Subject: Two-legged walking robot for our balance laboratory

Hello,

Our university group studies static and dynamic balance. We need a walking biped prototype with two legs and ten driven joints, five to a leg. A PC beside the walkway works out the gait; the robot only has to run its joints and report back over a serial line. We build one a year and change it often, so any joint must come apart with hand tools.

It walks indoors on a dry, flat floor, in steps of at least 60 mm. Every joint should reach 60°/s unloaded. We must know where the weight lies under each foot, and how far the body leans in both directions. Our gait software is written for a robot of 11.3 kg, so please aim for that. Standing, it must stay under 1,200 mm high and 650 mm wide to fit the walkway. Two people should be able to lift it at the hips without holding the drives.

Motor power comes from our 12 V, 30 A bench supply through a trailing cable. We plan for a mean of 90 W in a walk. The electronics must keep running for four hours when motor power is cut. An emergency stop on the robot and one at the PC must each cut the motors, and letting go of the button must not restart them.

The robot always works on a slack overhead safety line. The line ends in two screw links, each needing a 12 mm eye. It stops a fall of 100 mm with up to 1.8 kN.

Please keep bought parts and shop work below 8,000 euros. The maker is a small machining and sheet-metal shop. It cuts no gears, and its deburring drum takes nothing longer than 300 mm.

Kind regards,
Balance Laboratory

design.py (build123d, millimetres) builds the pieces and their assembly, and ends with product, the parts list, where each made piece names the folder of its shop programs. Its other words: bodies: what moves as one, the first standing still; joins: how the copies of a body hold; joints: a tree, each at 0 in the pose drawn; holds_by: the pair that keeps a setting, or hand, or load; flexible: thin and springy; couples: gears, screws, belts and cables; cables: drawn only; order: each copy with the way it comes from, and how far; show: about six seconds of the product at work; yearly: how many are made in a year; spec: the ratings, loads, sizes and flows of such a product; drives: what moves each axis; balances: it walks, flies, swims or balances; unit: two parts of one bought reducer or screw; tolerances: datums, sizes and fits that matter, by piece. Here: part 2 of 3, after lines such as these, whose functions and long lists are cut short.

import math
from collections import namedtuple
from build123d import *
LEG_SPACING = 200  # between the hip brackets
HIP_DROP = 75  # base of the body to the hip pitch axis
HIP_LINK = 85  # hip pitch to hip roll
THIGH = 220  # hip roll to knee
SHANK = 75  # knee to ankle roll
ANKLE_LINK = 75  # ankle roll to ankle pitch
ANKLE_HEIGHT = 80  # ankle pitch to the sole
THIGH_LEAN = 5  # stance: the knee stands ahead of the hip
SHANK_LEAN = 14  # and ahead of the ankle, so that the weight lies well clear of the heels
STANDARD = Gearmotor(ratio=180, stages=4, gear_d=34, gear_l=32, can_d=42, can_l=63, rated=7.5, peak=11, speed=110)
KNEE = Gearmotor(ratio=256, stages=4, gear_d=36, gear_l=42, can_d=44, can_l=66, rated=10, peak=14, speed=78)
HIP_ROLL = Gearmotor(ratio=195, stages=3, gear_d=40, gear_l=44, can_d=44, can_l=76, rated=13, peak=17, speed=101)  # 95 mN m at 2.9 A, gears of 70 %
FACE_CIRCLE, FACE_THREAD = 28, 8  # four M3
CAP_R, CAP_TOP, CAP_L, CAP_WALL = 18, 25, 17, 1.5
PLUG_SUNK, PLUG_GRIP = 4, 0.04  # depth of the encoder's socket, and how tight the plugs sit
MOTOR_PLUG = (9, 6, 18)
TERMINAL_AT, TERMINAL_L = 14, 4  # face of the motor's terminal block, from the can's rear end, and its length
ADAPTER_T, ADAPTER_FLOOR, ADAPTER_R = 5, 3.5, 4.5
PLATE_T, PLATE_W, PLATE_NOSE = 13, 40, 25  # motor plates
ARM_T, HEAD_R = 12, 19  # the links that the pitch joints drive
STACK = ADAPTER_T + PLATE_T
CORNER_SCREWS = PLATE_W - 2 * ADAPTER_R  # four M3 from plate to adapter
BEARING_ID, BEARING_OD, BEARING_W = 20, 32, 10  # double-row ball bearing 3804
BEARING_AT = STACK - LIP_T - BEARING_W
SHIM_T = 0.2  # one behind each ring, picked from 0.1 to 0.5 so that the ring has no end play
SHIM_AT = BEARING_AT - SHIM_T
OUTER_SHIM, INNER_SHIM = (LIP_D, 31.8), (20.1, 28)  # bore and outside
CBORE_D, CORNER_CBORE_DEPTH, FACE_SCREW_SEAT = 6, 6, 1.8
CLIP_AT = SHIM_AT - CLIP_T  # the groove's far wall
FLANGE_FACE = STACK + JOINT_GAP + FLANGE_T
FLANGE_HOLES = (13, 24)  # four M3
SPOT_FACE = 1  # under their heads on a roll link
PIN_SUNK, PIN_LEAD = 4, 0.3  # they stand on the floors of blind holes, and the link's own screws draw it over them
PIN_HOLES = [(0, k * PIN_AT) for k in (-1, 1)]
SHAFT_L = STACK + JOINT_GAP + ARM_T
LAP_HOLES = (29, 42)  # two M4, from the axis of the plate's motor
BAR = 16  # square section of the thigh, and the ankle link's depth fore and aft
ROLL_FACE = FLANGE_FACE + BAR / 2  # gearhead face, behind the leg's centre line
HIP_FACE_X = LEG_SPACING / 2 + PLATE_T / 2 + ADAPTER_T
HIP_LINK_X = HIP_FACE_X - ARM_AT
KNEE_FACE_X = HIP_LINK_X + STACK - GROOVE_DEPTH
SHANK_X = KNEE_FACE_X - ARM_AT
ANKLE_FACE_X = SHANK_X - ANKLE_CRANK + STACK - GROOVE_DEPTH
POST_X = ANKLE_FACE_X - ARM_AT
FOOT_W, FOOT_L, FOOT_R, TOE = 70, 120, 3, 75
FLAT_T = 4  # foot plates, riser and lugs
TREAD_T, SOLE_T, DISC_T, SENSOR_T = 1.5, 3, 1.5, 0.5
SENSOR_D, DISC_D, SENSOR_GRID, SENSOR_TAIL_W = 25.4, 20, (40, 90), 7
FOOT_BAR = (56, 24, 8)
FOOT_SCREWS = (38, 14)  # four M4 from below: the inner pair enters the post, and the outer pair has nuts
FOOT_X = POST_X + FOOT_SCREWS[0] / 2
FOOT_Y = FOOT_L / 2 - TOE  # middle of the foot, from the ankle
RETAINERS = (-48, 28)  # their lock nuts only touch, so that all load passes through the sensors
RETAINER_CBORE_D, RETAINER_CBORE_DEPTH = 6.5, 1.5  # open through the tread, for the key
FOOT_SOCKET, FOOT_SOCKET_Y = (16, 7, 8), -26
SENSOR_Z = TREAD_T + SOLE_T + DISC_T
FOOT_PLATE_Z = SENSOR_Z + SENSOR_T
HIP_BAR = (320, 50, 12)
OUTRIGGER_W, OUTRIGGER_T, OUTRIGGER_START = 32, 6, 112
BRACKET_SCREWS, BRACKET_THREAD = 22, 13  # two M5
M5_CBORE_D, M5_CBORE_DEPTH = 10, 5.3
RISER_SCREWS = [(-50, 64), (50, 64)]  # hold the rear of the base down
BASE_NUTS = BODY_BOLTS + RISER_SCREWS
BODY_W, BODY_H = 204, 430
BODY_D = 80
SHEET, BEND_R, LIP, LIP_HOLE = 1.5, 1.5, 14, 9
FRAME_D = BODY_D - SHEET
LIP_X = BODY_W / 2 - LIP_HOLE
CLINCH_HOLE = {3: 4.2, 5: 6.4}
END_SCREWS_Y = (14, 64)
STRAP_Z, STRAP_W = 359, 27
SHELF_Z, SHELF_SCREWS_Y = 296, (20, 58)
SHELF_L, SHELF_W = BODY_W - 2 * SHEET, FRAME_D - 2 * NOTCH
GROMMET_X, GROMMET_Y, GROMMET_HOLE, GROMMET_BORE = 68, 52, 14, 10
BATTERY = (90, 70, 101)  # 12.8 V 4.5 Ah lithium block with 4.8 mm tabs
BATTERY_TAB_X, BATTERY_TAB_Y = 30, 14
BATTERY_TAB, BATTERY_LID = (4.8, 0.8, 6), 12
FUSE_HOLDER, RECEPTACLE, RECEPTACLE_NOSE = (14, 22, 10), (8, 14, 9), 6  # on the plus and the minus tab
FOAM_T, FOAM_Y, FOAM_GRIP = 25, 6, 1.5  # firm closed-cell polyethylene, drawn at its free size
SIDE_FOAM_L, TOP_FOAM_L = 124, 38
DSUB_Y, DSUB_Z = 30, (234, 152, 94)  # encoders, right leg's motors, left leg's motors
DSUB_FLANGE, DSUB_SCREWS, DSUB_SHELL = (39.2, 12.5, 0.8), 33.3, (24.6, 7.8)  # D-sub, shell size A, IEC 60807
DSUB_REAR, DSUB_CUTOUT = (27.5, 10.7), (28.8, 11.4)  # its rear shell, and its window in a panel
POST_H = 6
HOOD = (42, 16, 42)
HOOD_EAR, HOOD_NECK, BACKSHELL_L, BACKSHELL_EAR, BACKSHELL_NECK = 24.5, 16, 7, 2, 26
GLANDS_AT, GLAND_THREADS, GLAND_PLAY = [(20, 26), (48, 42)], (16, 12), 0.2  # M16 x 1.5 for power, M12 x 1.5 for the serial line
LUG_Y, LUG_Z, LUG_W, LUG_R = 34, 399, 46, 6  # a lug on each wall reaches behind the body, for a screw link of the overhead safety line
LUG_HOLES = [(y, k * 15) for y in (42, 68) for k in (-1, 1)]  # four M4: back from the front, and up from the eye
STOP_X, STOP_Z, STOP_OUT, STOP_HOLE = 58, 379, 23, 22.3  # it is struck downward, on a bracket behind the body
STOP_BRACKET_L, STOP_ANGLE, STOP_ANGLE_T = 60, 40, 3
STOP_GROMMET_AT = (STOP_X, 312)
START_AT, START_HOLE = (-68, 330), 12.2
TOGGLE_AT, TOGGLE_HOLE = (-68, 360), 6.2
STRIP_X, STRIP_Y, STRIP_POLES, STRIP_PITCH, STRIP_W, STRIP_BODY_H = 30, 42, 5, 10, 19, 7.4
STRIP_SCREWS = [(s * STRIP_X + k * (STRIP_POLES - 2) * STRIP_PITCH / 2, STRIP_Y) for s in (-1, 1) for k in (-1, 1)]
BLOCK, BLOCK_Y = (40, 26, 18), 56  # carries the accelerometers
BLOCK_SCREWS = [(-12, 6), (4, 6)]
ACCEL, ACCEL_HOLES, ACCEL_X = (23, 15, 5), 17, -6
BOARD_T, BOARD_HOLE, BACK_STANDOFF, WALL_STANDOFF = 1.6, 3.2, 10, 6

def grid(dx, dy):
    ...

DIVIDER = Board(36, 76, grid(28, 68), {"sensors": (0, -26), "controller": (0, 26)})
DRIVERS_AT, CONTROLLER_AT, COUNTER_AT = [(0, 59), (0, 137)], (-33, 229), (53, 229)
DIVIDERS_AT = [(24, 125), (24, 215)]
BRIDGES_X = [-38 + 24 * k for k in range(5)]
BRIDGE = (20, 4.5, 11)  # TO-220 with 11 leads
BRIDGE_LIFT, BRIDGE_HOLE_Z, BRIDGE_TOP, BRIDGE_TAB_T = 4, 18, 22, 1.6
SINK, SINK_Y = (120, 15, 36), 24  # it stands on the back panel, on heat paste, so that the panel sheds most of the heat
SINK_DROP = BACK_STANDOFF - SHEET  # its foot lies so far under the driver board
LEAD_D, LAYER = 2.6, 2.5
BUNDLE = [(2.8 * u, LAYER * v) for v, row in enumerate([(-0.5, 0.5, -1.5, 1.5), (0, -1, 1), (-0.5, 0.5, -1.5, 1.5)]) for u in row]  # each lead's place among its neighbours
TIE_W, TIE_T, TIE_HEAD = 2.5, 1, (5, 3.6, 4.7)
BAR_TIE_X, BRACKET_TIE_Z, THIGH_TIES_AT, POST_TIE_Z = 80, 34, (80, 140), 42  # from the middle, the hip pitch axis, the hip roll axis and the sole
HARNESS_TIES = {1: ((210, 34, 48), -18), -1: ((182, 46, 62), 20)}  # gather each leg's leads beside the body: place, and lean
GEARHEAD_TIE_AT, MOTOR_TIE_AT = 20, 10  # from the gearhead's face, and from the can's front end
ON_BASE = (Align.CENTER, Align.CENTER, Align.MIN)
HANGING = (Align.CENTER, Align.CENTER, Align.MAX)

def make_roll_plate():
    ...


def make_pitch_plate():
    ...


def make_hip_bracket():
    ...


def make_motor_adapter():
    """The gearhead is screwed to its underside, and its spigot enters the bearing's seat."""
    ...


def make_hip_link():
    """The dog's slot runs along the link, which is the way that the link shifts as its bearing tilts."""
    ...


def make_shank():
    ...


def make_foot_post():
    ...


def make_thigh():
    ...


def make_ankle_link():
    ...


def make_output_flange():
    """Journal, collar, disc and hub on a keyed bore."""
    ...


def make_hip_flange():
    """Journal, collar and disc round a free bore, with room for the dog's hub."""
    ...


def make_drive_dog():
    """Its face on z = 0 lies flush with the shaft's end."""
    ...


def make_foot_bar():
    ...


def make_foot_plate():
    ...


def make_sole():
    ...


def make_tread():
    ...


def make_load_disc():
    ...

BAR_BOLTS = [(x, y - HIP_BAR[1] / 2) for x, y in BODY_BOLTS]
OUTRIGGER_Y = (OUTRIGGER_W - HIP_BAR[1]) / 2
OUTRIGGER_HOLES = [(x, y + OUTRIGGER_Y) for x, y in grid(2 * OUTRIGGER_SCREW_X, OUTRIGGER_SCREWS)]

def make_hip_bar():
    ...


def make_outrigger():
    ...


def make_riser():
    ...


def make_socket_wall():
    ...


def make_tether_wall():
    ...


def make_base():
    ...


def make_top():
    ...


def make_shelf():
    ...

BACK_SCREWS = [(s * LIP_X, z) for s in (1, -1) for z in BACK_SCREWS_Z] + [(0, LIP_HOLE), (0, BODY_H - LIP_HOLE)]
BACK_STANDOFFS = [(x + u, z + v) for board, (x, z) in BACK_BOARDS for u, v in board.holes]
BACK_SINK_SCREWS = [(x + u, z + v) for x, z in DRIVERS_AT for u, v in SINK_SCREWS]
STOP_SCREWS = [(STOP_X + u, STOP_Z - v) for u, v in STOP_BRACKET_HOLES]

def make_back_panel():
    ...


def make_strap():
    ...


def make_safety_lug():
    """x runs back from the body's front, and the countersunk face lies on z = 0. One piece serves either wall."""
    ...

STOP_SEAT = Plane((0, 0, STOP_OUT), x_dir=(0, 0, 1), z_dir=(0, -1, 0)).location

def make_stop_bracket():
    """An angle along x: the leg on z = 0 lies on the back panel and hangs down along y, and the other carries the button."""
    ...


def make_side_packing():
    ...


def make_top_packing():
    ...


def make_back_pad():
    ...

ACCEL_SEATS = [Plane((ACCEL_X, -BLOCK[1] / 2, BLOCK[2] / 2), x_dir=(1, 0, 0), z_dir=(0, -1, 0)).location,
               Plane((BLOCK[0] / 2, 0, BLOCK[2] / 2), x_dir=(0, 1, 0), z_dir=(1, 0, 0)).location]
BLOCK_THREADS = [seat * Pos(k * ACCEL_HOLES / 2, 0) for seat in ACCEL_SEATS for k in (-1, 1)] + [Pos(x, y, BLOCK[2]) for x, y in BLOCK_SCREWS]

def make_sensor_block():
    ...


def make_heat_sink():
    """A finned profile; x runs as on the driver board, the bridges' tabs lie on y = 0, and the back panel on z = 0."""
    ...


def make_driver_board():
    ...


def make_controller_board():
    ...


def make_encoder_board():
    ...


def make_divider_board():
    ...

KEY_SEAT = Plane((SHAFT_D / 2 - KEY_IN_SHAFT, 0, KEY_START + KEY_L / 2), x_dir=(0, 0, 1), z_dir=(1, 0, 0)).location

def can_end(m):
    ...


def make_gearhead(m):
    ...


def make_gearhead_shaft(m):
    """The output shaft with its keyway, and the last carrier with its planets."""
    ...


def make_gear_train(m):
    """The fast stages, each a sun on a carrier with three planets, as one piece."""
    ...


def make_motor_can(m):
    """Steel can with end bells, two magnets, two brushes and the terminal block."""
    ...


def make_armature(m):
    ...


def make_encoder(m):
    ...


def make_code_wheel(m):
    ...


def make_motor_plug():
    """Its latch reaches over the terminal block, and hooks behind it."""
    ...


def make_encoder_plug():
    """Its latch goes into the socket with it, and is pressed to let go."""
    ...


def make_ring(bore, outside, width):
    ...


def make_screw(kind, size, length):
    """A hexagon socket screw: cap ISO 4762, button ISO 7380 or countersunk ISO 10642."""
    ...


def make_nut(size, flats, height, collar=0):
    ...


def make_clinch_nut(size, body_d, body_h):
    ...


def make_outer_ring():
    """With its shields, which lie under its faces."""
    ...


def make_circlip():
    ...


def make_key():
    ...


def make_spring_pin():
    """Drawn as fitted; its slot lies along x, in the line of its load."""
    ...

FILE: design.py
def make_force_sensor():
    with BuildPart() as sensor:
        Cylinder(SENSOR_D / 2, SENSOR_T, align=ON_BASE)
        Box((FOOT_W - SENSOR_GRID[0]) / 2 + 1, SENSOR_TAIL_W, SENSOR_T, align=(Align.MIN, Align.CENTER, Align.MIN))
    return sensor.part


def make_foot_socket():
    with BuildPart() as socket:
        Box(*FOOT_SOCKET, align=ON_BASE)
        with Locations((0, 0, FOOT_SOCKET[2])):
            Box(FOOT_SOCKET[0] - 2, FOOT_SOCKET[1] - 2, 1, align=HANGING, mode=Mode.SUBTRACT)
    return socket.part


def make_battery():
    with BuildPart() as battery:
        Box(*BATTERY, align=ON_BASE)
        fillet(battery.edges().filter_by(Axis.Z), 2)
        with BuildSketch(Plane.XY.offset(BATTERY[2] - BATTERY_LID)):  # seam of the lid
            Rectangle(*BATTERY[:2])
            RectangleRounded(BATTERY[0] - 1, BATTERY[1] - 1, 1.5, mode=Mode.SUBTRACT)
        extrude(amount=0.8, mode=Mode.SUBTRACT)
        with Locations((0, BATTERY_TAB_Y - BATTERY[1] / 2, BATTERY[2])), GridLocations(2 * BATTERY_TAB_X, 0, 2, 1):
            Box(12, 14, 1, align=ON_BASE)
            with Locations((0, 0, 1)):
                Box(*BATTERY_TAB, align=ON_BASE)
    return battery.part


def make_receptacle(size):
    """An insulated flag receptacle on a battery tab, with its lead to the front; the larger one holds a mini blade fuse."""
    with BuildPart() as receptacle:
        with Locations((0, -RECEPTACLE_NOSE)):
            Box(*size, align=(Align.CENTER, Align.MIN, Align.MIN))
        fillet(receptacle.edges().filter_by(Axis.Z), 1.5)
        Box(BATTERY_TAB[0], BATTERY_TAB[1] - PLUG_GRIP, BATTERY_TAB[2], align=ON_BASE, mode=Mode.SUBTRACT)
    return receptacle.part


def make_accelerometer():
    with BuildPart() as sensor:
        Box(*ACCEL, align=ON_BASE)
        fillet(sensor.edges().filter_by(Axis.Z), 1.5)
        with GridLocations(ACCEL_HOLES, 0, 2, 1):
            Hole(BOARD_HOLE / 2)
    return sensor.part


def make_bridge():
    """The tab's back lies on y = 0, and the leads stand on the board at z = 0."""
    with BuildPart() as chip:
        with Locations((0, 0, BRIDGE_LIFT)):
            Box(*BRIDGE, align=(Align.CENTER, Align.MAX, Align.MIN))
            Box(BRIDGE[0], BRIDGE_TAB_T, BRIDGE_TOP - BRIDGE_LIFT, align=(Align.CENTER, Align.MAX, Align.MIN))
        with Locations(Plane.XZ.location * Pos(0, BRIDGE_HOLE_Z)):
            Hole(3.8 / 2)
        for k in range(11):
            reach = 4.5 if k % 2 else 9.6
            with Locations((1.7 * (k - 5), -reach, 0)):
                Box(0.9, 1.4, BRIDGE_LIFT + 1, align=ON_BASE)
                with Locations((0, 0, BRIDGE_LIFT)):
                    Box(0.9, reach - 2, 1, align=(Align.CENTER, Align.MIN, Align.MIN))
    return chip.part


def dsub_flange():
    with BuildSketch() as flange:
        RectangleRounded(*DSUB_FLANGE[:2], 1)
        with GridLocations(DSUB_SCREWS, 0, 2, 1):
            Circle(BOARD_HOLE / 2, mode=Mode.SUBTRACT)
    return flange.sketch


def dsub_shell(grow):
    with BuildSketch() as shell:
        Trapezoid(DSUB_SHELL[0] + 2 * grow, DSUB_SHELL[1] + 2 * grow, 80)
        fillet(shell.vertices(), 2 + grow)
    return shell.sketch


def make_dsub_socket():
    with BuildPart() as socket:
        extrude(dsub_flange(), DSUB_FLANGE[2])
        extrude(dsub_shell(0), DSUB_FLANGE[2] + POST_H)
        with BuildSketch():
            RectangleRounded(*DSUB_REAR, 2.5)
        extrude(amount=-5)
        Box(DSUB_SHELL[0] - 4, 4, 9, align=HANGING)  # solder cups
    return socket.part


def make_dsub_plug():
    """Its flange lies on z = 0, and its shell reaches down over the socket's."""
    with BuildPart() as plug:
        extrude(dsub_flange(), DSUB_FLANGE[2])
        extrude(dsub_shell(0.6), 0.5 - POST_H)
        extrude(dsub_shell(0.05), 0.5 - POST_H, mode=Mode.SUBTRACT)
    return plug.part


def dsub_cover(length, ear, neck):
    with BuildPart() as cover:
        with BuildSketch(Plane.XZ):
            Polygon((-HOOD[0] / 2, 0), (HOOD[0] / 2, 0), (HOOD[0] / 2, ear), (neck / 2, length), (-neck / 2, length), (-HOOD[0] / 2, ear), align=None)
        extrude(amount=HOOD[1] / 2, both=True)
        chamfer(cover.edges().filter_by(Axis.Z), 1)
        with GridLocations(DSUB_SCREWS, 0, 2, 1):
            Hole(BOARD_HOLE / 2)
            with Locations((0, 0, ear)):
                Cylinder(CBORE_D / 2, length, align=ON_BASE, mode=Mode.SUBTRACT)
        Box(neck - 4, HOOD[1] - 5, 2 * length, mode=Mode.SUBTRACT)  # way of the wires
    return cover.part


def make_hood():
    return dsub_cover(HOOD[2], HOOD_EAR, HOOD_NECK)


def make_backshell():
    return dsub_cover(BACKSHELL_L, BACKSHELL_EAR, BACKSHELL_NECK)


def make_jack_post():
    with BuildPart() as post:
        with BuildSketch():
            RegularPolygon(5.5 / 2, 6, major_radius=False, rotation=30)
        extrude(amount=POST_H)
        Cylinder(3 / 2, POST_H, align=HANGING)
        with Locations((0, 0, POST_H)):
            Cylinder(3 / 2, POST_H - 0.5, align=HANGING, mode=Mode.SUBTRACT)
    return post.part


def make_gland(size, flats, length, bore):
    r = size / 2
    with BuildPart() as gland:
        with BuildSketch(Plane.XY, Plane.XY.offset(7)):
            RegularPolygon(flats / 2, 6, major_radius=False)
        extrude(amount=3.5)
        with BuildSketch(Plane.XZ):
            Polygon((0, -8), (r, -8), (r, 5.5), (flats / 2 - 0.1, 5.5), (flats / 2 - 0.1, length - 5), (r, length), (0, length), align=None)
        revolve(axis=Axis.Z)
        Hole(bore / 2)
    return gland.part


def make_grommet():
    with BuildPart() as grommet:
        with Locations((0, 0, 1), (0, 0, -SHEET - 1)):
            Cylinder(GROMMET_HOLE / 2 + 2, 2)
        fillet(grommet.edges().filter_by(GeomType.CIRCLE), 0.8)
        Cylinder(GROMMET_HOLE / 2, SHEET, align=HANGING)
        Hole(GROMMET_BORE / 2)
    return grommet.part


def make_terminal_strip():
    with BuildPart() as strip:
        Box(STRIP_POLES * STRIP_PITCH - 3, 5.6, 2.5, align=ON_BASE)
        with GridLocations(STRIP_PITCH, 0, STRIP_POLES, 1):
            Box(STRIP_PITCH - 1, STRIP_W, STRIP_BODY_H, align=ON_BASE)
            with Locations((0, -4.8), (0, 4.8)):
                Cylinder(3.45, 15.5, align=ON_BASE)
                with Locations((0, 0, 13)):
                    Cylinder(2.6, 3, align=ON_BASE, mode=Mode.SUBTRACT)
            with Locations(Plane.XZ.location * Pos(0, 3.9)):
                Hole(3.5 / 2)
        with GridLocations(STRIP_PITCH, 0, STRIP_POLES - 1, 1):
            Hole(BOARD_HOLE / 2)
    return strip.part


def make_stop_body():
    with BuildPart() as body:
        Cylinder(29.5 / 2, 11, align=ON_BASE)
        fillet(body.edges().group_by(Axis.Z)[-1], 1.2)
        Cylinder(22 / 2, 13, align=HANGING)
        with Locations((0, 0, 11)):
            Cylinder(9.15, 5.8, align=HANGING, mode=Mode.SUBTRACT)
    return body.part


def make_stop_head():
    with BuildPart() as head:
        with Locations((0, 0, 39)):
            Cylinder(30 / 2, 19, align=HANGING)
            fillet(head.edges().group_by(Axis.Z)[-1], 9)
            Cylinder(9, 28.8, align=HANGING)
    return head.part


def make_stop_contacts():
    with BuildPart() as contacts:
        with Locations((0, 0, -13)):
            Box(29.5, 29.5, 6, align=HANGING)
        with Locations((0, 0, -19)), GridLocations(10, 0, 2, 1):
            Box(9.7, 38, 28, align=HANGING)
    return contacts.part


def make_start_body():
    with BuildPart() as body:
        Cylinder(14 / 2, 1.5, align=ON_BASE)
        chamfer(body.edges().sort_by(Axis.Z)[-1], 0.8)
        Cylinder(12 / 2, 12, align=HANGING)
        Cylinder(10 / 2, 18, align=HANGING)
        with Locations((0, 0, -18)), GridLocations(5, 0, 2, 1):
            Box(0.5, 2.2, 5, align=HANGING)
        with Locations((0, 0, -2.6)):
            Cylinder(9.2 / 2, 9, align=ON_BASE, mode=Mode.SUBTRACT)
    return body.part


def make_start_head():
    with BuildPart() as head:
        with Locations((0, 0, -1)):
            Cylinder(9 / 2, 2.8, align=ON_BASE)
        fillet(head.edges().sort_by(Axis.Z)[-1], 0.25)
    return head.part


def make_toggle_case():
    with BuildPart() as case:
        Box(13.2, 7.9, 9.7, align=HANGING)
        Cylinder(6 / 2, 9, align=ON_BASE)
        with Locations((0, 0, 4.5)):
            Cylinder(2.2, 5, align=ON_BASE, mode=Mode.SUBTRACT)
        with Locations((0, 0, -9.7), (-4.7, 0, -9.7)):
            Box(0.8, 2, 4.2, align=HANGING)
    return case.part


def make_toggle_lever():
    with BuildPart() as lever:
        with Locations(Location((0, 0, 6.9), (0, -12.5, 0))):
            Sphere(2.15)
            Cone(1, 1.2, 8, align=ON_BASE)
    return lever.part


def bundle_size(leads):
    """Half the width of so many leads, and their height."""
    return max(abs(u) for u, _ in BUNDLE[:leads]) + LEAD_D / 2, BUNDLE[leads - 1][1] + LEAD_D


def cable_tie(bound, head):
    """Drawn shut round the outline bound, with its head at that place."""
    with BuildPart() as tie:
        with BuildSketch():
            offset(bound, TIE_T)
            add(bound, mode=Mode.SUBTRACT)
        extrude(amount=TIE_W / 2, both=True)
        with Locations(head):
            Box(*TIE_HEAD, align=(Align.CENTER, Align.MIN, Align.CENTER))
    return tie.part


def make_bar_tie(width, depth, leads):
    """Round a bar, and the leads that run along its face at +y."""
    half, high = bundle_size(leads)
    flank = [(width / 2, -depth / 2), (width / 2, depth / 2), (half, depth / 2 + high)]
    with BuildSketch() as bound:
        Polygon(*flank, *[(-x, y) for x, y in reversed(flank)], align=None)
    return cable_tie(bound.sketch, Pos(0, depth / 2 + high))


def make_harness_tie(leads):
    """Round the leads alone."""
    half, high = bundle_size(leads)
    with BuildSketch() as bound:
        RectangleRounded(2 * half, high, LEAD_D / 2, align=(Align.CENTER, Align.MIN))
    return cable_tie(bound.sketch, Rot(0, 0, 180))


def make_round_tie(d, leads):
    """Round a gearhead or a motor, and the leads that run along it at +y."""
    half, high = bundle_size(leads)
    r = d / 2
    leaves = math.atan2(r + high, half) - math.acos(r / math.hypot(half, r + high))
    flank = [(r * math.cos(leaves), r * math.sin(leaves)), (half, r + high)]
    with BuildSketch() as bound:
        with BuildLine():
            strap = Polyline(*flank, *[(-x, y) for x, y in reversed(flank)])
            ThreePointArc(strap @ 1, (0, -r), strap @ 0)
        make_face()
    return cable_tie(bound.sketch, Rot(0, 0, 180) * Pos(0, r))


# ---- Frames: each link's lies on its upper pitch axis, in the robot's middle plane
def at(origin, z_dir, x_dir=None):
    return Plane(origin, x_dir=x_dir, z_dir=z_dir).location


AT_FOOT = Pos(0, 0, ANKLE_HEIGHT)
AT_SHANK = AT_FOOT * Rot(SHANK_LEAN, 0, 0) * Pos(0, 0, SHANK + ANKLE_LINK)
AT_THIGH = AT_SHANK * Rot(-SHANK_LEAN - THIGH_LEAN, 0, 0) * Pos(0, 0, HIP_LINK + THIGH)
AT_HIP = Pos(AT_THIGH.position)
AT_BODY = AT_HIP * Pos(0, -HIP_BAR[1] / 2, HIP_DROP)
AT_HIP_BAR = AT_HIP * Pos(0, 0, HIP_DROP - FLAT_T - HIP_BAR[2])
SIDES = {"left": 1, "right": -1}
KNEE_BEND = THIGH_LEAN + SHANK_LEAN

# fixed, moving: the gearhead's face as the upper and the lower link see it. Pitch axes point to +x, and roll axes swing the foot outward.
Joint = namedtuple("Joint", "name side upper lower motor fixed moving axis range")


def leg_joints(side):
    s = SIDES[side]

    def pitch(name, upper, lower, motor, above, below, x, limits):
        face = at((s * x, 0, 0), (-s, 0, 0), (0, -s, 0))
        return Joint(f"{side} {name}", s, upper, f"{side} {lower}", motor, above * face, below * face, (1, 0, 0), limits)

    def roll(name, upper, lower, motor, frame, x, drop, limits):
        face = frame * at((s * x, ROLL_FACE, -drop), (0, -1, 0), (1, 0, 0))
        return Joint(f"{side} {name}", s, f"{side} {upper}", f"{side} {lower}", motor, face, face, tuple(s * Plane(face).z_dir), limits)

    # The ranges are the controller's, and a hip rolls fully inward only while the other leg gives way: else the feet meet
    return [pitch("hip pitch", "torso", "hip link", STANDARD, AT_HIP, AT_THIGH, HIP_FACE_X, (-45 + THIGH_LEAN, 45 + THIGH_LEAN)),
            roll("hip roll", "hip link", "thigh", HIP_ROLL, AT_THIGH, HIP_LINK_X, HIP_LINK, (-15, 25)),
            pitch("knee", f"{side} thigh", "shank", KNEE, AT_THIGH * Pos(0, 0, -HIP_LINK - THIGH), AT_SHANK, KNEE_FACE_X, (-KNEE_BEND, 80 - KNEE_BEND)),
            roll("ankle roll", "shank", "ankle link", STANDARD, AT_SHANK, SHANK_X, SHANK, (-20, 20)),
            pitch("ankle pitch", f"{side} ankle link", "foot", STANDARD, AT_SHANK * Pos(0, 0, -SHANK - ANKLE_LINK), AT_FOOT, ANKLE_FACE_X, (-35 + SHANK_LEAN, 35 + SHANK_LEAN))]


JOINTS = leg_joints("left") + leg_joints("right")
HIP_PITCHES, HIP_ROLLS, KNEES, ANKLE_ROLLS, ANKLE_PITCHES = (JOINTS[k::5] for k in range(5))
PITCHES, ROLLS = HIP_PITCHES + KNEES + ANKLE_PITCHES, HIP_ROLLS + ANKLE_ROLLS
PITCH_PLATED = KNEES + ANKLE_PITCHES
LAPPED = ROLLS + PITCH_PLATED  # all but the hip pitch joints: their plates are lapped to a link, and their flanges are keyed and pinned
PLAIN = [j for j in JOINTS if j.motor is STANDARD]

FLIP = Rot(180, 0, 0)
ON_ADAPTER = Pos(0, 0, STACK) * Rot(0, 180, 0)
ON_PITCH_FLANGE = Pos(0, 0, SHAFT_L) * Rot(0, 180, 0)
FACE_SCREWS = PolarLocations(FACE_CIRCLE / 2, 4, 45).locations
FEET = [Pos(s * FOOT_X, 0, 0) for s in SIDES.values()]
BAR_SCREWS = [Pos(s * (POST_X + FOOT_SCREWS[0]), k * FOOT_SCREWS[1] / 2, FOOT_PLATE_Z) for s in SIDES.values() for k in (-1, 1)]
SENSORS = [foot * Pos(x, y + FOOT_Y) * Rot(0, 0, 0 if x > 0 else 180) for foot in FEET for x, y in grid(*SENSOR_GRID)]


def on_roll_flange(j):
    return j.moving * Pos(0, 0, ROLL_FACE) * Rot(0, 90 - 90 * j.side, 0) * Pos(0, 0, -BAR / 2)


def motor_plug_place(j):
    return j.fixed * Pos(0, (j.motor.can_d + MOTOR_PLUG[1]) / 2, can_end(j.motor) + TERMINAL_AT)


def encoder_plug_place(j):
    return j.fixed * Pos(0, CAP_TOP - PLUG_SUNK, can_end(j.motor) - CAP_L / 2)


# Ties: the leads run along a tie's z, on its side toward +y
def motor_tie_place(j):
    return j.fixed * Pos(0, 0, -j.motor.gear_l - MOTOR_TIE_AT)


def gearhead_tie_place(j):
    """The leads that go on down the leg lie outboard of a roll gearhead, and in front of a pitch gearhead."""
    return j.fixed * Pos(0, 0, -GEARHEAD_TIE_AT) * Rot(0, 0, -90 * j.side)


AT_BAR_TIES = {s: AT_HIP_BAR * at((s * BAR_TIE_X, 0, HIP_BAR[2] / 2), (-1, 0, 0), (0, 0, 1)) for s in SIDES.values()}
AT_HARNESS_TIES = {s: AT_BODY * Pos(place) * Rot(0, lean, 0) for s, (place, lean) in HARNESS_TIES.items()}
AT_BRACKET_TIES = {s: AT_HIP * Pos(s * LEG_SPACING / 2, 0, BRACKET_TIE_Z) for s in SIDES.values()}
AT_THIGH_TIES = {s: [AT_THIGH * Pos(s * HIP_LINK_X, 0, -HIP_LINK - z) for z in THIGH_TIES_AT] for s in SIDES.values()}
AT_POST_TIES = {s: Pos(s * POST_X, 0, POST_TIE_Z) * Rot(0, 0, 180) for s in SIDES.values()}
LARGE, ANKLES = HIP_ROLLS + KNEES, ANKLE_ROLLS + ANKLE_PITCHES


def upright(x, y, z):
    """A place in the body for a flat piece that faces the front."""
    return AT_BODY * at((x, y, z), (0, -1, 0), (1, 0, 0))


def on_wall(s, y, z):
    """A place on the outside of a side wall."""
    return AT_BODY * at((s * BODY_W / 2, y, z), (s, 0, 0), (0, 0, 1))


def on_back(x, z):
    return AT_BODY * at((x, BODY_D, z), (0, 1, 0), (1, 0, 0))


AT_DRIVERS = [upright(x, BODY_D - BACK_STANDOFF, z) for x, z in DRIVERS_AT]
AT_CONTROLLER, AT_COUNTER = (upright(x, BODY_D - BACK_STANDOFF, z) for x, z in (CONTROLLER_AT, COUNTER_AT))
AT_DIVIDERS = [AT_BODY * at((WALL_STANDOFF - BODY_W / 2, y, z), (1, 0, 0), (0, 1, 0)) for y, z in DIVIDERS_AT]
AT_BLOCK = AT_BODY * Pos(0, BLOCK_Y, BODY_H - SHEET - BLOCK[2])
AT_TABS = {s: AT_BODY * Pos(s * BATTERY_TAB_X, BATTERY_TAB_Y, SHELF_Z + BATTERY[2] + 1) for s in (1, -1)}  # plus, minus
AT_DSUBS = [on_wall(1, DSUB_Y, z) for z in DSUB_Z]
AT_PLUGS = [place * Pos(0, 0, DSUB_FLANGE[2] + POST_H) for place in AT_DSUBS]
AT_COVERS = [place * Pos(0, 0, DSUB_FLANGE[2]) for place in AT_PLUGS]
AT_GLANDS = [on_wall(-1, y, z) for y, z in GLANDS_AT]
AT_GROMMETS = [AT_BODY * Pos(s * GROMMET_X, GROMMET_Y, SHELF_Z) for s in (1, -1)] + [on_back(*STOP_GROMMET_AT)]
AT_LUGS = [AT_BODY * at((s * (BODY_W / 2 + FLAT_T), 0, LUG_Z), (-s, 0, 0), (0, 1, 0)) for s in (1, -1)]
AT_STOP_BRACKET = on_back(STOP_X, STOP_Z)
AT_STOP = AT_STOP_BRACKET * STOP_SEAT
AT_START, AT_TOGGLE = on_back(*START_AT), on_back(*TOGGLE_AT) * Pos(0, 0, -SHEET)
DSUB_EARS = [Pos(k * DSUB_SCREWS / 2, 0) for k in (-1, 1)]

# Each screw of the body: what it holds, the piece that carries its clinch nut, and the place of its head
WALLS = {1: "Socket wall-1", -1: "Tether wall-1"}
BODY_SCREWS = [
    *[("base", WALLS[s], AT_BODY * Pos(s * LIP_X, y, 0) * FLIP) for s in WALLS for y in END_SCREWS_Y],
    *[("top", WALLS[s], AT_BODY * Pos(s * LIP_X, y, BODY_H)) for s in WALLS for y in END_SCREWS_Y],
    *[("strap", WALLS[s], upright(s * LIP_X, -SHEET, STRAP_Z)) for s in WALLS],
    *[("shelf", "Shelf-1", on_wall(s, y, SHELF_Z - LIP_HOLE)) for s in WALLS for y in SHELF_SCREWS_Y],
    *[("back", WALLS[x / LIP_X] if x else "Base-1" if z < BODY_H / 2 else "Top-1", on_back(x, z)) for x, z in BACK_SCREWS]]

if __name__ == "__main__":
    roll_plate, pitch_plate, hip_bracket, flange = make_roll_plate(), make_pitch_plate(), make_hip_bracket(), make_output_flange()
    hip_link, thigh, shank, ankle_link, foot_post = make_hip_link(), make_thigh(), make_shank(), make_ankle_link(), make_foot_post()
    foot_bar, foot_plate, sole, tread, load_disc = make_foot_bar(), make_foot_plate(), make_sole(), make_tread(), make_load_disc()
    hip_flange, drive_dog, safety_lug = make_hip_flange(), make_drive_dog(), make_safety_lug()
    outrigger, side_packing, heat_sink = make_outrigger(), make_side_packing(), make_heat_sink()
    driver_board, divider_board = make_driver_board(), make_divider_board()
    UNIT = (make_gearhead, make_gearhead_shaft, make_gear_train, make_motor_can, make_armature, make_encoder, make_code_wheel)
    gearhead, gearhead_shaft, gear_train, motor_can, armature, encoder, code_wheel = ({m: make(m) for m in (STANDARD, KNEE, HIP_ROLL)} for make in UNIT)
    adapter, outer_ring, inner_ring, circlip = make_motor_adapter(), make_outer_ring(), make_ring(BEARING_ID, 23.6, BEARING_W), make_circlip()
    outer_shim, inner_shim = make_ring(*OUTER_SHIM, SHIM_T), make_ring(*INNER_SHIM, SHIM_T)
    motor_plug, encoder_plug, key, pin = make_motor_plug(), make_encoder_plug(), make_key(), make_spring_pin()
    bar_tie, bracket_tie = make_bar_tie(HIP_BAR[2], HIP_BAR[1], 11), make_bar_tie(PLATE_T, PLATE_W, 11)
    thigh_tie, post_tie = make_bar_tie(BAR, BAR, 7), make_bar_tie(ARM_T, FOOT_BAR[1], 1)
    hip_tie, ankle_tie = make_round_tie(HIP_ROLL.gear_d, 7), make_round_tie(STANDARD.gear_d, 3)
    motor_tie, large_motor_tie, harness_tie = make_round_tie(STANDARD.can_d, 2), make_round_tie(KNEE.can_d, 2), make_harness_tie(10)
    force_sensor, foot_socket, accelerometer, bridge = make_force_sensor(), make_foot_socket(), make_accelerometer(), make_bridge()
    dsub_socket, dsub_plug, hood, jack_post = make_dsub_socket(), make_dsub_plug(), make_hood(), make_jack_post()
    grommet, strip = make_grommet(), make_terminal_strip()
    cap = {(d, length): make_screw("cap", d, length) for d, length in ((3, 8), (3, 10), (3, 12), (3, 20), (3, 30), (4, 18), (5, 8), (5, 16))}
    sunk = {(d, length): make_screw("countersunk", d, length) for d, length in ((4, 10), (4, 16), (4, 20))}
    button, long_button = make_screw("button", 3, 6), make_screw("button", 3, 12)
    nut, lock_nut, bar_nut = make_nut(3, 5.5, 2.4), make_nut(3, 5.5, 2.4, 4), make_nut(4, 7, 3.2)
    clinch_m3, clinch_m5 = make_clinch_nut(3, 6.3, 1.5), make_clinch_nut(5, 8.7, 2)
    back_standoff, wall_standoff = make_ring(3, CLINCH_HOLE[3], BACK_STANDOFF), make_ring(3, CLINCH_HOLE[3], WALL_STANDOFF)

    assembly = Compound(children=[
        AT_HIP_BAR * make_hip_bar(),  # Hip bar-1
        *[AT_HIP_BAR * Pos(0, OUTRIGGER_Y, HIP_BAR[2]) * Rot(0, 0, a) * outrigger for a in (0, 180)],  # Outrigger
        *[AT_HIP_BAR * Pos(x, y, HIP_BAR[2] + OUTRIGGER_T) * cap[5, 16] for x, y in OUTRIGGER_HOLES],  # Outrigger screw, thread lock
        *[j.fixed * ON_ADAPTER * hip_bracket for j in HIP_PITCHES],  # Hip bracket
        *[AT_HIP_BAR * Pos(s * LEG_SPACING / 2, k * BRACKET_SCREWS / 2, HIP_BAR[2] - M5_CBORE_DEPTH) * cap[5, 16] for s in SIDES.values() for k in (-1, 1)],  # Bracket screw, thread lock
        *[j.moving * ON_PITCH_FLANGE * hip_link for j in HIP_PITCHES],  # Hip link
        *[on_roll_flange(j) * thigh for j in HIP_ROLLS],  # Thigh
        *[j.moving * ON_PITCH_FLANGE * shank for j in KNEES],  # Shank
        *[on_roll_flange(j) * ankle_link for j in ANKLE_ROLLS],  # Ankle link
        *[j.moving * ON_PITCH_FLANGE * foot_post for j in ANKLE_PITCHES],  # Foot post
        *[j.fixed * ON_ADAPTER * roll_plate for j in ROLLS],  # Roll plate
        *[j.fixed * ON_ADAPTER * pitch_plate for j in PITCH_PLATED],  # Pitch plate

        *[j.fixed * Pos(0, y, ADAPTER_T) * FLIP * cap[4, 18] for j in LAPPED for y in LAP_HOLES],  # Lap screw, thread lock
        *[j.fixed * Pos(0, 0, BEARING_AT) * outer_ring for j in JOINTS],  # Bearing outer ring
        *[j.moving * Pos(0, 0, BEARING_AT) * inner_ring for j in JOINTS],  # Bearing inner ring
        *[j.fixed * Pos(0, 0, SHIM_AT) * outer_shim for j in JOINTS],  # Outer shim
        *[j.moving * Pos(0, 0, SHIM_AT) * inner_shim for j in JOINTS],  # Inner shim
        *[j.moving * Pos(0, 0, CLIP_AT) * circlip for j in JOINTS],  # Circlip
        *[j.fixed * adapter for j in JOINTS],  # Motor adapter
        *[j.fixed * Pos(x, y, STACK - CORNER_CBORE_DEPTH) * cap[3, 12] for j in JOINTS for x, y in grid(CORNER_SCREWS, CORNER_SCREWS)],  # Adapter screw, thread lock
        *[j.fixed * gearhead[j.motor] for j in PLAIN],  # Gearhead
        *[j.moving * gearhead_shaft[j.motor] for j in PLAIN],  # Gearhead shaft
        *[j.fixed * gear_train[j.motor] for j in PLAIN],  # Gear train
        *[j.fixed * motor_can[j.motor] for j in PLAIN],  # Motor can
        *[j.fixed * armature[j.motor] for j in PLAIN],  # Motor armature
        *[j.fixed * encoder[j.motor] for j in PLAIN],  # Encoder
        *[j.fixed * code_wheel[j.motor] for j in PLAIN],  # Code wheel
        *[j.fixed * gearhead[j.motor] for j in KNEES],  # Knee gearhead
        *[j.moving * gearhead_shaft[j.motor] for j in KNEES],  # Knee gearhead shaft
        *[j.fixed * gear_train[j.motor] for j in KNEES],  # Knee gear train
        *[j.fixed * motor_can[j.motor] for j in KNEES],  # Knee motor can
        *[j.fixed * armature[j.motor] for j in KNEES],  # Knee motor armature
        *[j.fixed * encoder[j.motor] for j in KNEES],  # Knee encoder
        *[j.fixed * code_wheel[j.motor] for j in KNEES],  # Knee code wheel
        *[j.fixed * gearhead[j.motor] for j in HIP_ROLLS],  # Hip roll gearhead
        *[j.moving * gearhead_shaft[j.motor] for j in HIP_ROLLS],  # Hip roll gearhead shaft
        *[j.fixed * gear_train[j.motor] for j in HIP_ROLLS],  # Hip roll gear train
        *[j.fixed * motor_can[j.motor] for j in HIP_ROLLS],  # Hip roll motor can
        *[j.fixed * armature[j.motor] for j in HIP_ROLLS],  # Hip roll motor armature
        *[j.fixed * encoder[j.motor] for j in HIP_ROLLS],  # Hip roll encoder
        *[j.fixed * code_wheel[j.motor] for j in HIP_ROLLS],  # Hip roll code wheel
        *[motor_plug_place(j) * motor_plug for j in JOINTS],  # Motor plug
        *[encoder_plug_place(j) * encoder_plug for j in JOINTS],  # Encoder plug
        *[j.fixed * Pos(0, 0, FACE_SCREW_SEAT) * place * cap[3, 8] for j in JOINTS for place in FACE_SCREWS],  # Gearhead screw, thread lock
        *[j.moving * flange for j in LAPPED],  # Output flange
        *[j.moving * hip_flange for j in HIP_PITCHES],  # Hip flange
        *[j.moving * Pos(0, 0, SHAFT_L) * FLIP * drive_dog for j in HIP_PITCHES],  # Drive dog
        *[j.moving * KEY_SEAT * key for j in JOINTS],  # Shaft key
        *[j.moving * Pos(x, y, FLANGE_FACE - PIN_SUNK) * pin for j in LAPPED for x, y in PIN_HOLES],  # Flange pin
        *[j.moving * Pos(x, y, SHAFT_L) * cap[3, 12] for j in PITCHES for x, y in grid(*FLANGE_HOLES)],  # Pitch flange screw, thread lock
        *[j.moving * Pos(x, y, ROLL_FACE + BAR / 2 - SPOT_FACE) * cap[3, 20] for j in ROLLS for x, y in grid(*FLANGE_HOLES)],  # Roll flange screw, thread lock
        *[place * harness_tie for place in AT_HARNESS_TIES.values()],  # Harness cable tie
        *[place * bar_tie for place in AT_BAR_TIES.values()],  # Hip bar cable tie
        *[place * bracket_tie for place in AT_BRACKET_TIES.values()],  # Bracket cable tie
        *[gearhead_tie_place(j) * hip_tie for j in HIP_ROLLS],  # Hip cable tie
        *[place * thigh_tie for places in AT_THIGH_TIES.values() for place in places],  # Cable tie
        *[gearhead_tie_place(j) * ankle_tie for j in ANKLES],  # Ankle cable tie
        *[place * post_tie for place in AT_POST_TIES.values()],  # Post cable tie
        *[motor_tie_place(j) * motor_tie for j in PLAIN],  # Motor cable tie
        *[motor_tie_place(j) * large_motor_tie for j in LARGE],  # Large motor cable tie

        *[foot * Pos(0, 0, FOOT_PLATE_Z + FLAT_T) * Rot(0, 0, a) * foot_bar for foot, a in zip(FEET, (0, 180))],  # Foot bar
        *[foot * Pos(0, 0, FOOT_PLATE_Z) * foot_plate for foot in FEET],  # Foot plate
        *[Pos(s * POST_X, k * FOOT_SCREWS[1] / 2, FOOT_PLATE_Z) * FLIP * sunk[4, 20] for s in SIDES.values() for k in (-1, 1)],  # Post screw, thread lock
        *[place * FLIP * sunk[4, 16] for place in BAR_SCREWS],  # Foot bar screw, thread lock
        *[place * Pos(0, 0, FLAT_T + FOOT_BAR[2]) * bar_nut for place in BAR_SCREWS],  # Foot bar nut
        *[place * Pos(0, 0, SENSOR_Z) * force_sensor for place in SENSORS],  # Force sensor
        *[place * Pos(0, 0, SENSOR_Z - DISC_T) * load_disc for place in SENSORS],  # Load disc
        *[foot * Pos(0, 0, TREAD_T) * sole for foot in FEET],  # Sole
        *[foot * tread for foot in FEET],  # Tread
        *[foot * Pos(0, y, TREAD_T + RETAINER_CBORE_DEPTH) * FLIP * long_button for foot in FEET for y in RETAINERS],  # Retainer screw
        *[foot * Pos(0, y, FOOT_PLATE_Z + FLAT_T) * lock_nut for foot in FEET for y in RETAINERS],  # Retainer nut
        *[foot * Pos(0, FOOT_SOCKET_Y, FOOT_PLATE_Z + FLAT_T) * foot_socket for foot in FEET],  # Foot socket

        AT_BODY * Pos(0, 0, -FLAT_T) * make_riser(),  # Riser-1
        AT_BODY * Pos(0, FRAME_D / 2, 0) * make_base(),  # Base-1
        AT_BODY * Pos(0, FRAME_D / 2, BODY_H) * FLIP * make_top(),  # Top-1
        AT_BODY * Pos(0, FRAME_D / 2, SHELF_Z) * FLIP * make_shelf(),  # Shelf-1
        AT_BODY * at((BODY_W / 2, FRAME_D / 2, BODY_H / 2), (-1, 0, 0), (0, 0, 1)) * make_socket_wall(),  # Socket wall-1
        AT_BODY * at((-BODY_W / 2, FRAME_D / 2, BODY_H / 2), (1, 0, 0), (0, 0, 1)) * make_tether_wall(),  # Tether wall-1
        upright(0, BODY_D, 0) * make_back_panel(),  # Back panel-1
        upright(0, 0, STRAP_Z) * make_strap(),  # Strap-1
        *[place * safety_lug for place in AT_LUGS],  # Safety lug
        *[place * Pos(x, y) * FLIP * sunk[4, 10] for place in AT_LUGS for x, y in LUG_HOLES],  # Lug screw, thread lock
        *[place * Pos(x, y, FLAT_T + SHEET) * bar_nut for place in AT_LUGS for x, y in LUG_HOLES],  # Lug nut
        *[place * button for _, _, place in BODY_SCREWS],  # Body screw, thread lock
        *[place * Pos(0, 0, -2 * SHEET) * FLIP * clinch_m3 for _, _, place in BODY_SCREWS],  # Clinch nut
        *[AT_HIP_BAR * Pos(x, y, M5_CBORE_DEPTH) * FLIP * cap[5, 16] for x, y in BAR_BOLTS],  # Base bolt, thread lock
        *[AT_BODY * Pos(x, y, SHEET) * clinch_m5 for x, y in BASE_NUTS],  # Base nut
        *[AT_BODY * Pos(x, y, -FLAT_T) * FLIP * cap[5, 8] for x, y in RISER_SCREWS],  # Riser screw, thread lock
        *[place * grommet for place in AT_GROMMETS],  # Grommet
        AT_BODY * Pos(0, BATTERY[1] / 2, SHELF_Z) * make_battery(),  # Battery-1
        AT_TABS[1] * make_receptacle(FUSE_HOLDER),  # Battery fuse-1
        AT_TABS[-1] * make_receptacle(RECEPTACLE),  # Battery receptacle-1
        *[AT_BODY * at((s * SHELF_L / 2, FOAM_Y, SHELF_Z + SIDE_FOAM_L / 2), (0, 0, -s), (-s, 0, 0)) * side_packing for s in WALLS],  # Side packing
        AT_BODY * at((0, FOAM_Y, BODY_H - SHEET), (1, 0, 0), (0, 0, -1)) * make_top_packing(),  # Top packing-1
        upright(0, FRAME_D, SHELF_Z + BATTERY[2] / 2) * make_back_pad(),  # Back pad-1
        AT_BLOCK * make_sensor_block(),  # Sensor block-1
        *[AT_BLOCK * Pos(x, y, BLOCK[2] + SHEET) * button for x, y in BLOCK_SCREWS],  # Block screw
        *[AT_BLOCK * seat * accelerometer for seat in ACCEL_SEATS],  # Accelerometer
        *[AT_BLOCK * place * Pos(0, 0, ACCEL[2]) * cap[3, 10] for place in BLOCK_THREADS[:4]],  # Accelerometer screw

        *[upright(x, BODY_D, z) * back_standoff for x, z in BACK_STANDOFFS],  # Back standoff
        *[place * Pos(u, v, -WALL_STANDOFF) * wall_standoff for place in AT_DIVIDERS for u, v in DIVIDER.holes],  # Wall standoff
        *[place * driver_board for place in AT_DRIVERS],  # Driver board
        AT_CONTROLLER * make_controller_board(),  # Controller board-1
        AT_COUNTER * make_encoder_board(),  # Encoder board-1
        *[place * divider_board for place in AT_DIVIDERS],  # Divider board
        *[upright(x, BODY_D - BACK_STANDOFF - BOARD_T, z) * button for x, z in BACK_STANDOFFS],  # Board screw
        *[place * Pos(u, v, BOARD_T) * button for place in AT_DIVIDERS for u, v in DIVIDER.holes],  # Divider screw
        *[place * Pos(0, SINK_Y, -SINK_DROP) * heat_sink for place in AT_DRIVERS],  # Heat sink
        *[on_back(x, z) * button for x, z in BACK_SINK_SCREWS],  # Sink screw
        *[place * Pos(x, SINK_Y, BOARD_T) * bridge for place in AT_DRIVERS for x in BRIDGES_X],  # Motor bridge
        *[place * at((x, SINK_Y - BRIDGE_TAB_T, BOARD_T + BRIDGE_HOLE_Z), (0, -1, 0)) * button for place in AT_DRIVERS for x in BRIDGES_X],  # Bridge screw
        *[AT_BODY * Pos(s * STRIP_X, STRIP_Y, SHEET) * strip for s in (-1, 1)],  # Terminal strip
        *[AT_BODY * Pos(x, y, SHEET + STRIP_BODY_H) * cap[3, 12] for x, y in STRIP_SCREWS],  # Strip screw
        AT_DSUBS[0] * dsub_socket,  # Signal socket-1
        *[place * dsub_socket for place in AT_DSUBS[1:]],  # Side socket
        *[place * ear * Pos(0, 0, DSUB_FLANGE[2]) * jack_post for place in AT_DSUBS for ear in DSUB_EARS],  # Jack post
        *[place * ear * Pos(0, 0, -SHEET) * Rot(180, 0, 30) * nut for place in AT_DSUBS for ear in DSUB_EARS],  # Jack post nut
        AT_PLUGS[0] * dsub_plug,  # Signal plug-1
        *[place * dsub_plug for place in AT_PLUGS[1:]],  # Side plug
        *[place * hood for place in AT_COVERS[::2]],  # Plug hood
        AT_COVERS[1] * make_backshell(),  # Plug backshell-1
        *[place * ear * Pos(0, 0, HOOD_EAR) * cap[3, 30] for place in AT_COVERS[::2] for ear in DSUB_EARS],  # Hood screw
        *[AT_COVERS[1] * ear * Pos(0, 0, BACKSHELL_EAR) * button for ear in DSUB_EARS],  # Backshell screw
        AT_GLANDS[0] * make_gland(GLAND_THREADS[0], 19, 25, 10),  # Power gland-1
        AT_GLANDS[0] * Pos(0, 0, -SHEET) * FLIP * make_nut(GLAND_THREADS[0], 22, 5),  # Power gland nut-1
        AT_GLANDS[1] * make_gland(GLAND_THREADS[1], 15, 22, 7),  # Cable gland-1
        AT_GLANDS[1] * Pos(0, 0, -SHEET) * FLIP * make_nut(GLAND_THREADS[1], 18, 6),  # Gland nut-1
        AT_STOP_BRACKET * make_stop_bracket(),  # Stop bracket-1
        *[on_back(x, z) * Pos(0, 0, STOP_ANGLE_T) * cap[3, 8] for x, z in STOP_SCREWS],  # Stop bracket screw, thread lock
        *[on_back(x, z) * Pos(0, 0, -SHEET) * FLIP * clinch_m3 for x, z in STOP_SCREWS],  # Stop bracket nut
        AT_STOP * make_stop_body(),  # Stop button body-1
        AT_STOP * make_stop_head(),  # Stop button head-1
        AT_STOP * Pos(0, 0, -STOP_ANGLE_T) * FLIP * make_ring(22, 29, 6),  # Stop button nut-1
        AT_STOP * make_stop_contacts(),  # Stop button contacts-1
        AT_START * make_start_body(),  # Start button body-1
        AT_START * make_start_head(),  # Start button head-1
        AT_START * Pos(0, 0, -SHEET) * FLIP * make_nut(12, 14, 3),  # Start button nut-1
        AT_TOGGLE * make_toggle_case(),  # Logic switch-1
        AT_TOGGLE * make_toggle_lever(),  # Logic switch lever-1
        AT_TOGGLE * Pos(0, 0, SHEET) * make_nut(6, 8, 2),  # Logic switch nut-1
    ])


# ---- Names of copies
def copy(name, j, among=JOINTS):
    return f"{name}-{among.index(j) + 1}"


def several(name, k, each):
    """The k-th set of so many copies."""
    return [f"{name}-{k * each + i + 1}" for i in range(each)]


def unit_name(name, m):
    """A part of a gearmotor."""
    return {STANDARD: name, KNEE: f"Knee {name.lower()}", HIP_ROLL: f"Hip roll {name.lower()}"}[m]


def unit_copy(name, j):
    return copy(unit_name(name, j.motor), j, [other for other in JOINTS if other.motor is j.motor])


def of_joint(name, j, each):
    return several(name, JOINTS.index(j), each)


def plate_of(j):
    return next(copy(name, j, among) for name, among in (("Hip bracket", HIP_PITCHES), ("Roll plate", ROLLS), ("Pitch plate", PITCH_PLATED)) if j in among)


def link_of(j):
    leg, k = divmod(JOINTS.index(j), 5)
    return f"{('Hip link', 'Thigh', 'Shank', 'Ankle link', 'Foot post')[k]}-{leg + 1}"


def flange_of(j):
    return copy("Output flange", j, LAPPED) if j in LAPPED else copy("Hip flange", j, HIP_PITCHES)


def dog_of(j):
    return [] if j in LAPPED else [copy("Drive dog", j, HIP_PITCHES)]


def flange_pins(j):
    return several("Flange pin", LAPPED.index(j), 2) if j in LAPPED else []


def flange_screws(j):
    return several("Pitch flange screw, thread lock", PITCHES.index(j), 4) if j in PITCHES else several("Roll flange screw, thread lock", ROLLS.index(j), 4)


def lap_screws(j):
    return several("Lap screw, thread lock", LAPPED.index(j), 2) if j in LAPPED else []


def body_screws(holds):
    return [f"Body screw, thread lock-{k + 1}" for k, screw in enumerate(BODY_SCREWS) if screw[0] == holds]


def leg_ties(leg):
    """Each cable tie of a leg: its copy, the piece that it binds, and their body."""
    joints = JOINTS[5 * leg:5 * leg + 5]
    hip_pitch, hip_roll, _, ankle_roll, ankle_pitch = joints
    return [(f"Bracket cable tie-{leg + 1}", plate_of(hip_pitch), hip_pitch.upper),
            (f"Hip cable tie-{leg + 1}", unit_copy("Gearhead", hip_roll), hip_roll.upper),
            *[(tie, link_of(hip_roll), hip_roll.lower) for tie in several("Cable tie", leg, 2)],
            *[(copy("Ankle cable tie", j, ANKLES), unit_copy("Gearhead", j), j.upper) for j in (ankle_roll, ankle_pitch)],
            (f"Post cable tie-{leg + 1}", link_of(ankle_pitch), ankle_pitch.lower),
            *[(copy("Motor cable tie", j, PLAIN) if j in PLAIN else copy("Large motor cable tie", j, LARGE), unit_copy("Motor can", j), j.upper) for j in joints]]


TIES = [*leg_ties(0), *leg_ties(1), *[(tie, "Hip bar-1", "torso") for tie in several("Hip bar cable tie", 0, 2)]]
ALL_TIES = [tie for tie, _, _ in TIES] + several("Harness cable tie", 0, 2)


def xyz(place, *point):
    return [round(v, 2) for v in (place * Pos(*point or (0, 0, 0))).position]


def way(place, *direction):
    return [round(v, 5) for v in (Location((0, 0, 0), place.orientation) * Pos(*direction)).position]


UNIT_PARTS = ("Gearhead", "Gearhead shaft", "Gear train", "Motor can", "Motor armature", "Encoder", "Code wheel")
FOOT_PARTS = {"Foot bar": 1, "Foot plate": 1, "Post screw, thread lock": 2, "Foot bar screw, thread lock": 2, "Foot bar nut": 2, "Force sensor": 4, "Load disc": 4, "Sole": 1, "Tread": 1, "Retainer screw": 2, "Retainer nut": 2, "Foot socket": 1}


def bodies():
    moving = {"torso": ["Hip bar-1"]}
    for j in JOINTS:
        moving[j.upper] += [plate_of(j), *lap_screws(j), *of_joint("Gearhead screw, thread lock", j, 4), *of_joint("Adapter screw, thread lock", j, 4)]
        moving[j.upper] += [copy(name, j) for name in ("Bearing outer ring", "Outer shim", "Motor adapter", "Motor plug", "Encoder plug")] + [unit_copy(name, j) for name in ("Gearhead", "Motor can", "Encoder")]
        moving[j.lower] = [link_of(j), unit_copy("Gearhead shaft", j), flange_of(j), *flange_screws(j), *flange_pins(j), *dog_of(j)]
        moving[j.lower] += [copy(name, j) for name in ("Bearing inner ring", "Inner shim", "Circlip", "Shaft key")]
        moving[f"{j.name} rotor"] = [unit_copy(name, j) for name in ("Motor armature", "Gear train", "Code wheel")]
    for tie, _, body in TIES:
        moving[body].append(tie)
    for leg, side in enumerate(SIDES):
        moving[f"{side} foot"] += [c for name, each in FOOT_PARTS.items() for c in several(name, leg, each)]
    return moving | {"stop button": ["Stop button head-1"], "start button": ["Start button head-1"], "switch lever": ["Logic switch lever-1"]}


def joins():
    fast = []
    for j in JOINTS:
        flange = flange_of(j)
        fast += [[copy("Bearing outer ring", j), plate_of(j), "press"], [copy("Bearing inner ring", j), flange, "press"], [copy("Circlip", j), flange, "snap"]]
        # Medium-strength retaining compound fills the play of bore and key, and lets go when it is warmed. A dog's arms are greased
        fast += [[hub, unit_copy("Gearhead shaft", j), "glue"] for hub in dog_of(j) or [flange]]
        fast += [[pin, c, "press"] for pin in flange_pins(j) for c in (flange, link_of(j))]  # 3.4 across before they are driven in
        fast += [[copy("Motor plug", j), unit_copy("Motor can", j), "snap"], [copy("Encoder plug", j), unit_copy("Encoder", j), "snap"]]
    fast += [[tie, bound, "tie"] for tie, bound, _ in TIES]
    for leg in range(2):
        for sensor, disc in zip(several("Force sensor", leg, 4), several("Load disc", leg, 4)):
            fast += [[sensor, f"Foot plate-{leg + 1}", "glue"], [disc, f"Sole-{leg + 1}", "glue"]]
        fast += [[f"Tread-{leg + 1}", f"Sole-{leg + 1}", "glue"], [f"Foot socket-{leg + 1}", f"Foot plate-{leg + 1}", "glue"]]
        fast += [[c, f"Driver board-{leg + 1}", "solder"] for c in several("Motor bridge", leg, 5)]
    # Nuts and standoffs are clinched: the sheet flows into a groove of their shank, which is drawn plain
    fast += [[f"Clinch nut-{k + 1}", sheet, "press"] for k, (_, sheet, _) in enumerate(BODY_SCREWS)]
    fast += [[c, "Base-1", "press"] for c in several("Base nut", 0, len(BASE_NUTS))]
    fast += [[c, "Back panel-1", "press"] for c in several("Back standoff", 0, len(BACK_STANDOFFS)) + several("Stop bracket nut", 0, 2)]
    fast += [[c, "Tether wall-1", "press"] for c in several("Wall standoff", 0, 8)]
    fast += [["Battery fuse-1", "Battery-1", "press"], ["Battery receptacle-1", "Battery-1", "press"]]  # spring receptacles, pushed onto the tabs by hand
    return fast + [["Side packing-1", WALLS[1], "glue"], ["Side packing-2", WALLS[-1], "glue"], ["Top packing-1", "Top-1", "glue"], ["Back pad-1", "Back panel-1", "glue"]]


# ---- Order of assembly
def put(copies, direction=None, travel=30):
    step = {"put": [copies] if isinstance(copies, str) else list(copies)}
    return step | {"from": list(direction), "travel": travel} if direction else step


def group(name, *steps):
    return {"group": name, "steps": list(steps)}


UP, DOWN, FRONT, REAR, LEFT, RIGHT = (0, 0, 1), (0, 0, -1), (0, -1, 0), (0, 1, 0), (1, 0, 0), (-1, 0, 0)


def housing_order(j):
    """On the press: a plate takes its bearing, and the bearing its flange, with a sleeve under the inner ring."""
    out, back = way(j.fixed, 0, 0, 1), way(j.fixed, 0, 0, -1)
    pinned = [group(f"{j.name} flange", put(flange_of(j)), put(flange_pins(j), out, 10)), put(f"@{j.name} flange", out, 20)]
    return group(f"{j.name} housing", put(plate_of(j)), put([copy("Bearing outer ring", j), copy("Bearing inner ring", j)], back, 15),
                 *(pinned if flange_pins(j) else [put(flange_of(j), out, 20)]), put(copy("Inner shim", j), back, 10), put(copy("Circlip", j), back, 10))


def drive_order(j):
    """A gearmotor takes its key and its adapter."""
    out = way(j.fixed, 0, 0, 1)
    return group(f"{j.name} drive", put([unit_copy(name, j) for name in UNIT_PARTS]), put(copy("Shaft key", j), way(j.moving, 1, 0, 0), 10),
                 put(copy("Motor adapter", j), out, 35), put(of_joint("Gearhead screw, thread lock", j, 4), out, 35))


def leg_order(leg):
    """A leg is built from its hip bracket down; each link comes with the next joint's housing on it."""
    joints = JOINTS[5 * leg:5 * leg + 5]
    steps = [housing_order(joints[0]), put(f"@{joints[0].name} housing")]
    foot = {name: several(name, leg, each) for name, each in FOOT_PARTS.items()}
    for j, below in zip(joints, joints[1:] + [None]):
        out, back = way(j.fixed, 0, 0, 1), way(j.fixed, 0, 0, -1)
        if below:
            link = [housing_order(below), put(f"@{below.name} housing", way(below.fixed, 0, 0, -1), 30), put(lap_screws(below), way(below.fixed, 0, 0, -1))]
        else:
            link = [put(foot["Foot bar"], DOWN, 15), put(foot["Foot plate"], DOWN, 15), put(foot["Post screw, thread lock"] + foot["Foot bar screw, thread lock"], DOWN),
                    put(foot["Foot bar nut"], UP, 10), put(foot["Force sensor"], DOWN, 10), put(foot["Foot socket"], UP, 10),
                    group(f"sole {leg + 1}", put(foot["Sole"]), put(foot["Load disc"], UP, 10), put(foot["Tread"], DOWN, 10)),
                    put(f"@sole {leg + 1}", DOWN), put(foot["Retainer screw"], DOWN), put(foot["Retainer nut"], UP, 15)]
        steps += [put(copy("Outer shim", j), back, 10), drive_order(j), put(f"@{j.name} drive", back, 40), put(of_joint("Adapter screw, thread lock", j, 4), out),
                  group(j.lower, put(link_of(j)), *link), put(f"@{j.lower}", out), put(flange_screws(j), out), *[put(dog, out, 15) for dog in dog_of(j)],
                  put(copy("Motor plug", j), out, 8), put(copy("Encoder plug", j), way(j.fixed, 0, 1, 0), 8)]
    return steps


def clinched(sheet):
    """A sheet piece and its clinch nuts."""
    nuts = {}
    for k, (_, carrier, place) in enumerate(BODY_SCREWS):
        if carrier == sheet:
            nuts.setdefault(tuple(way(place, 0, 0, -1)), []).append(f"Clinch nut-{k + 1}")
    return [put(sheet), *[put(copies, direction, 8) for direction, copies in nuts.items()]]


def lug_order(k, out, inward):
    return [put(f"Safety lug-{k + 1}", out, 10), put(several("Lug screw, thread lock", k, 4), out, 15), put(several("Lug nut", k, 4), inward, 10)]


def driver_order(k):
    return group(f"driver {k + 1}", put(f"Heat sink-{k + 1}"), put(several("Motor bridge", k, 5), DOWN, 15), put(several("Bridge screw", k, 5), DOWN, 12),
                 put(f"Driver board-{k + 1}", REAR, 15))
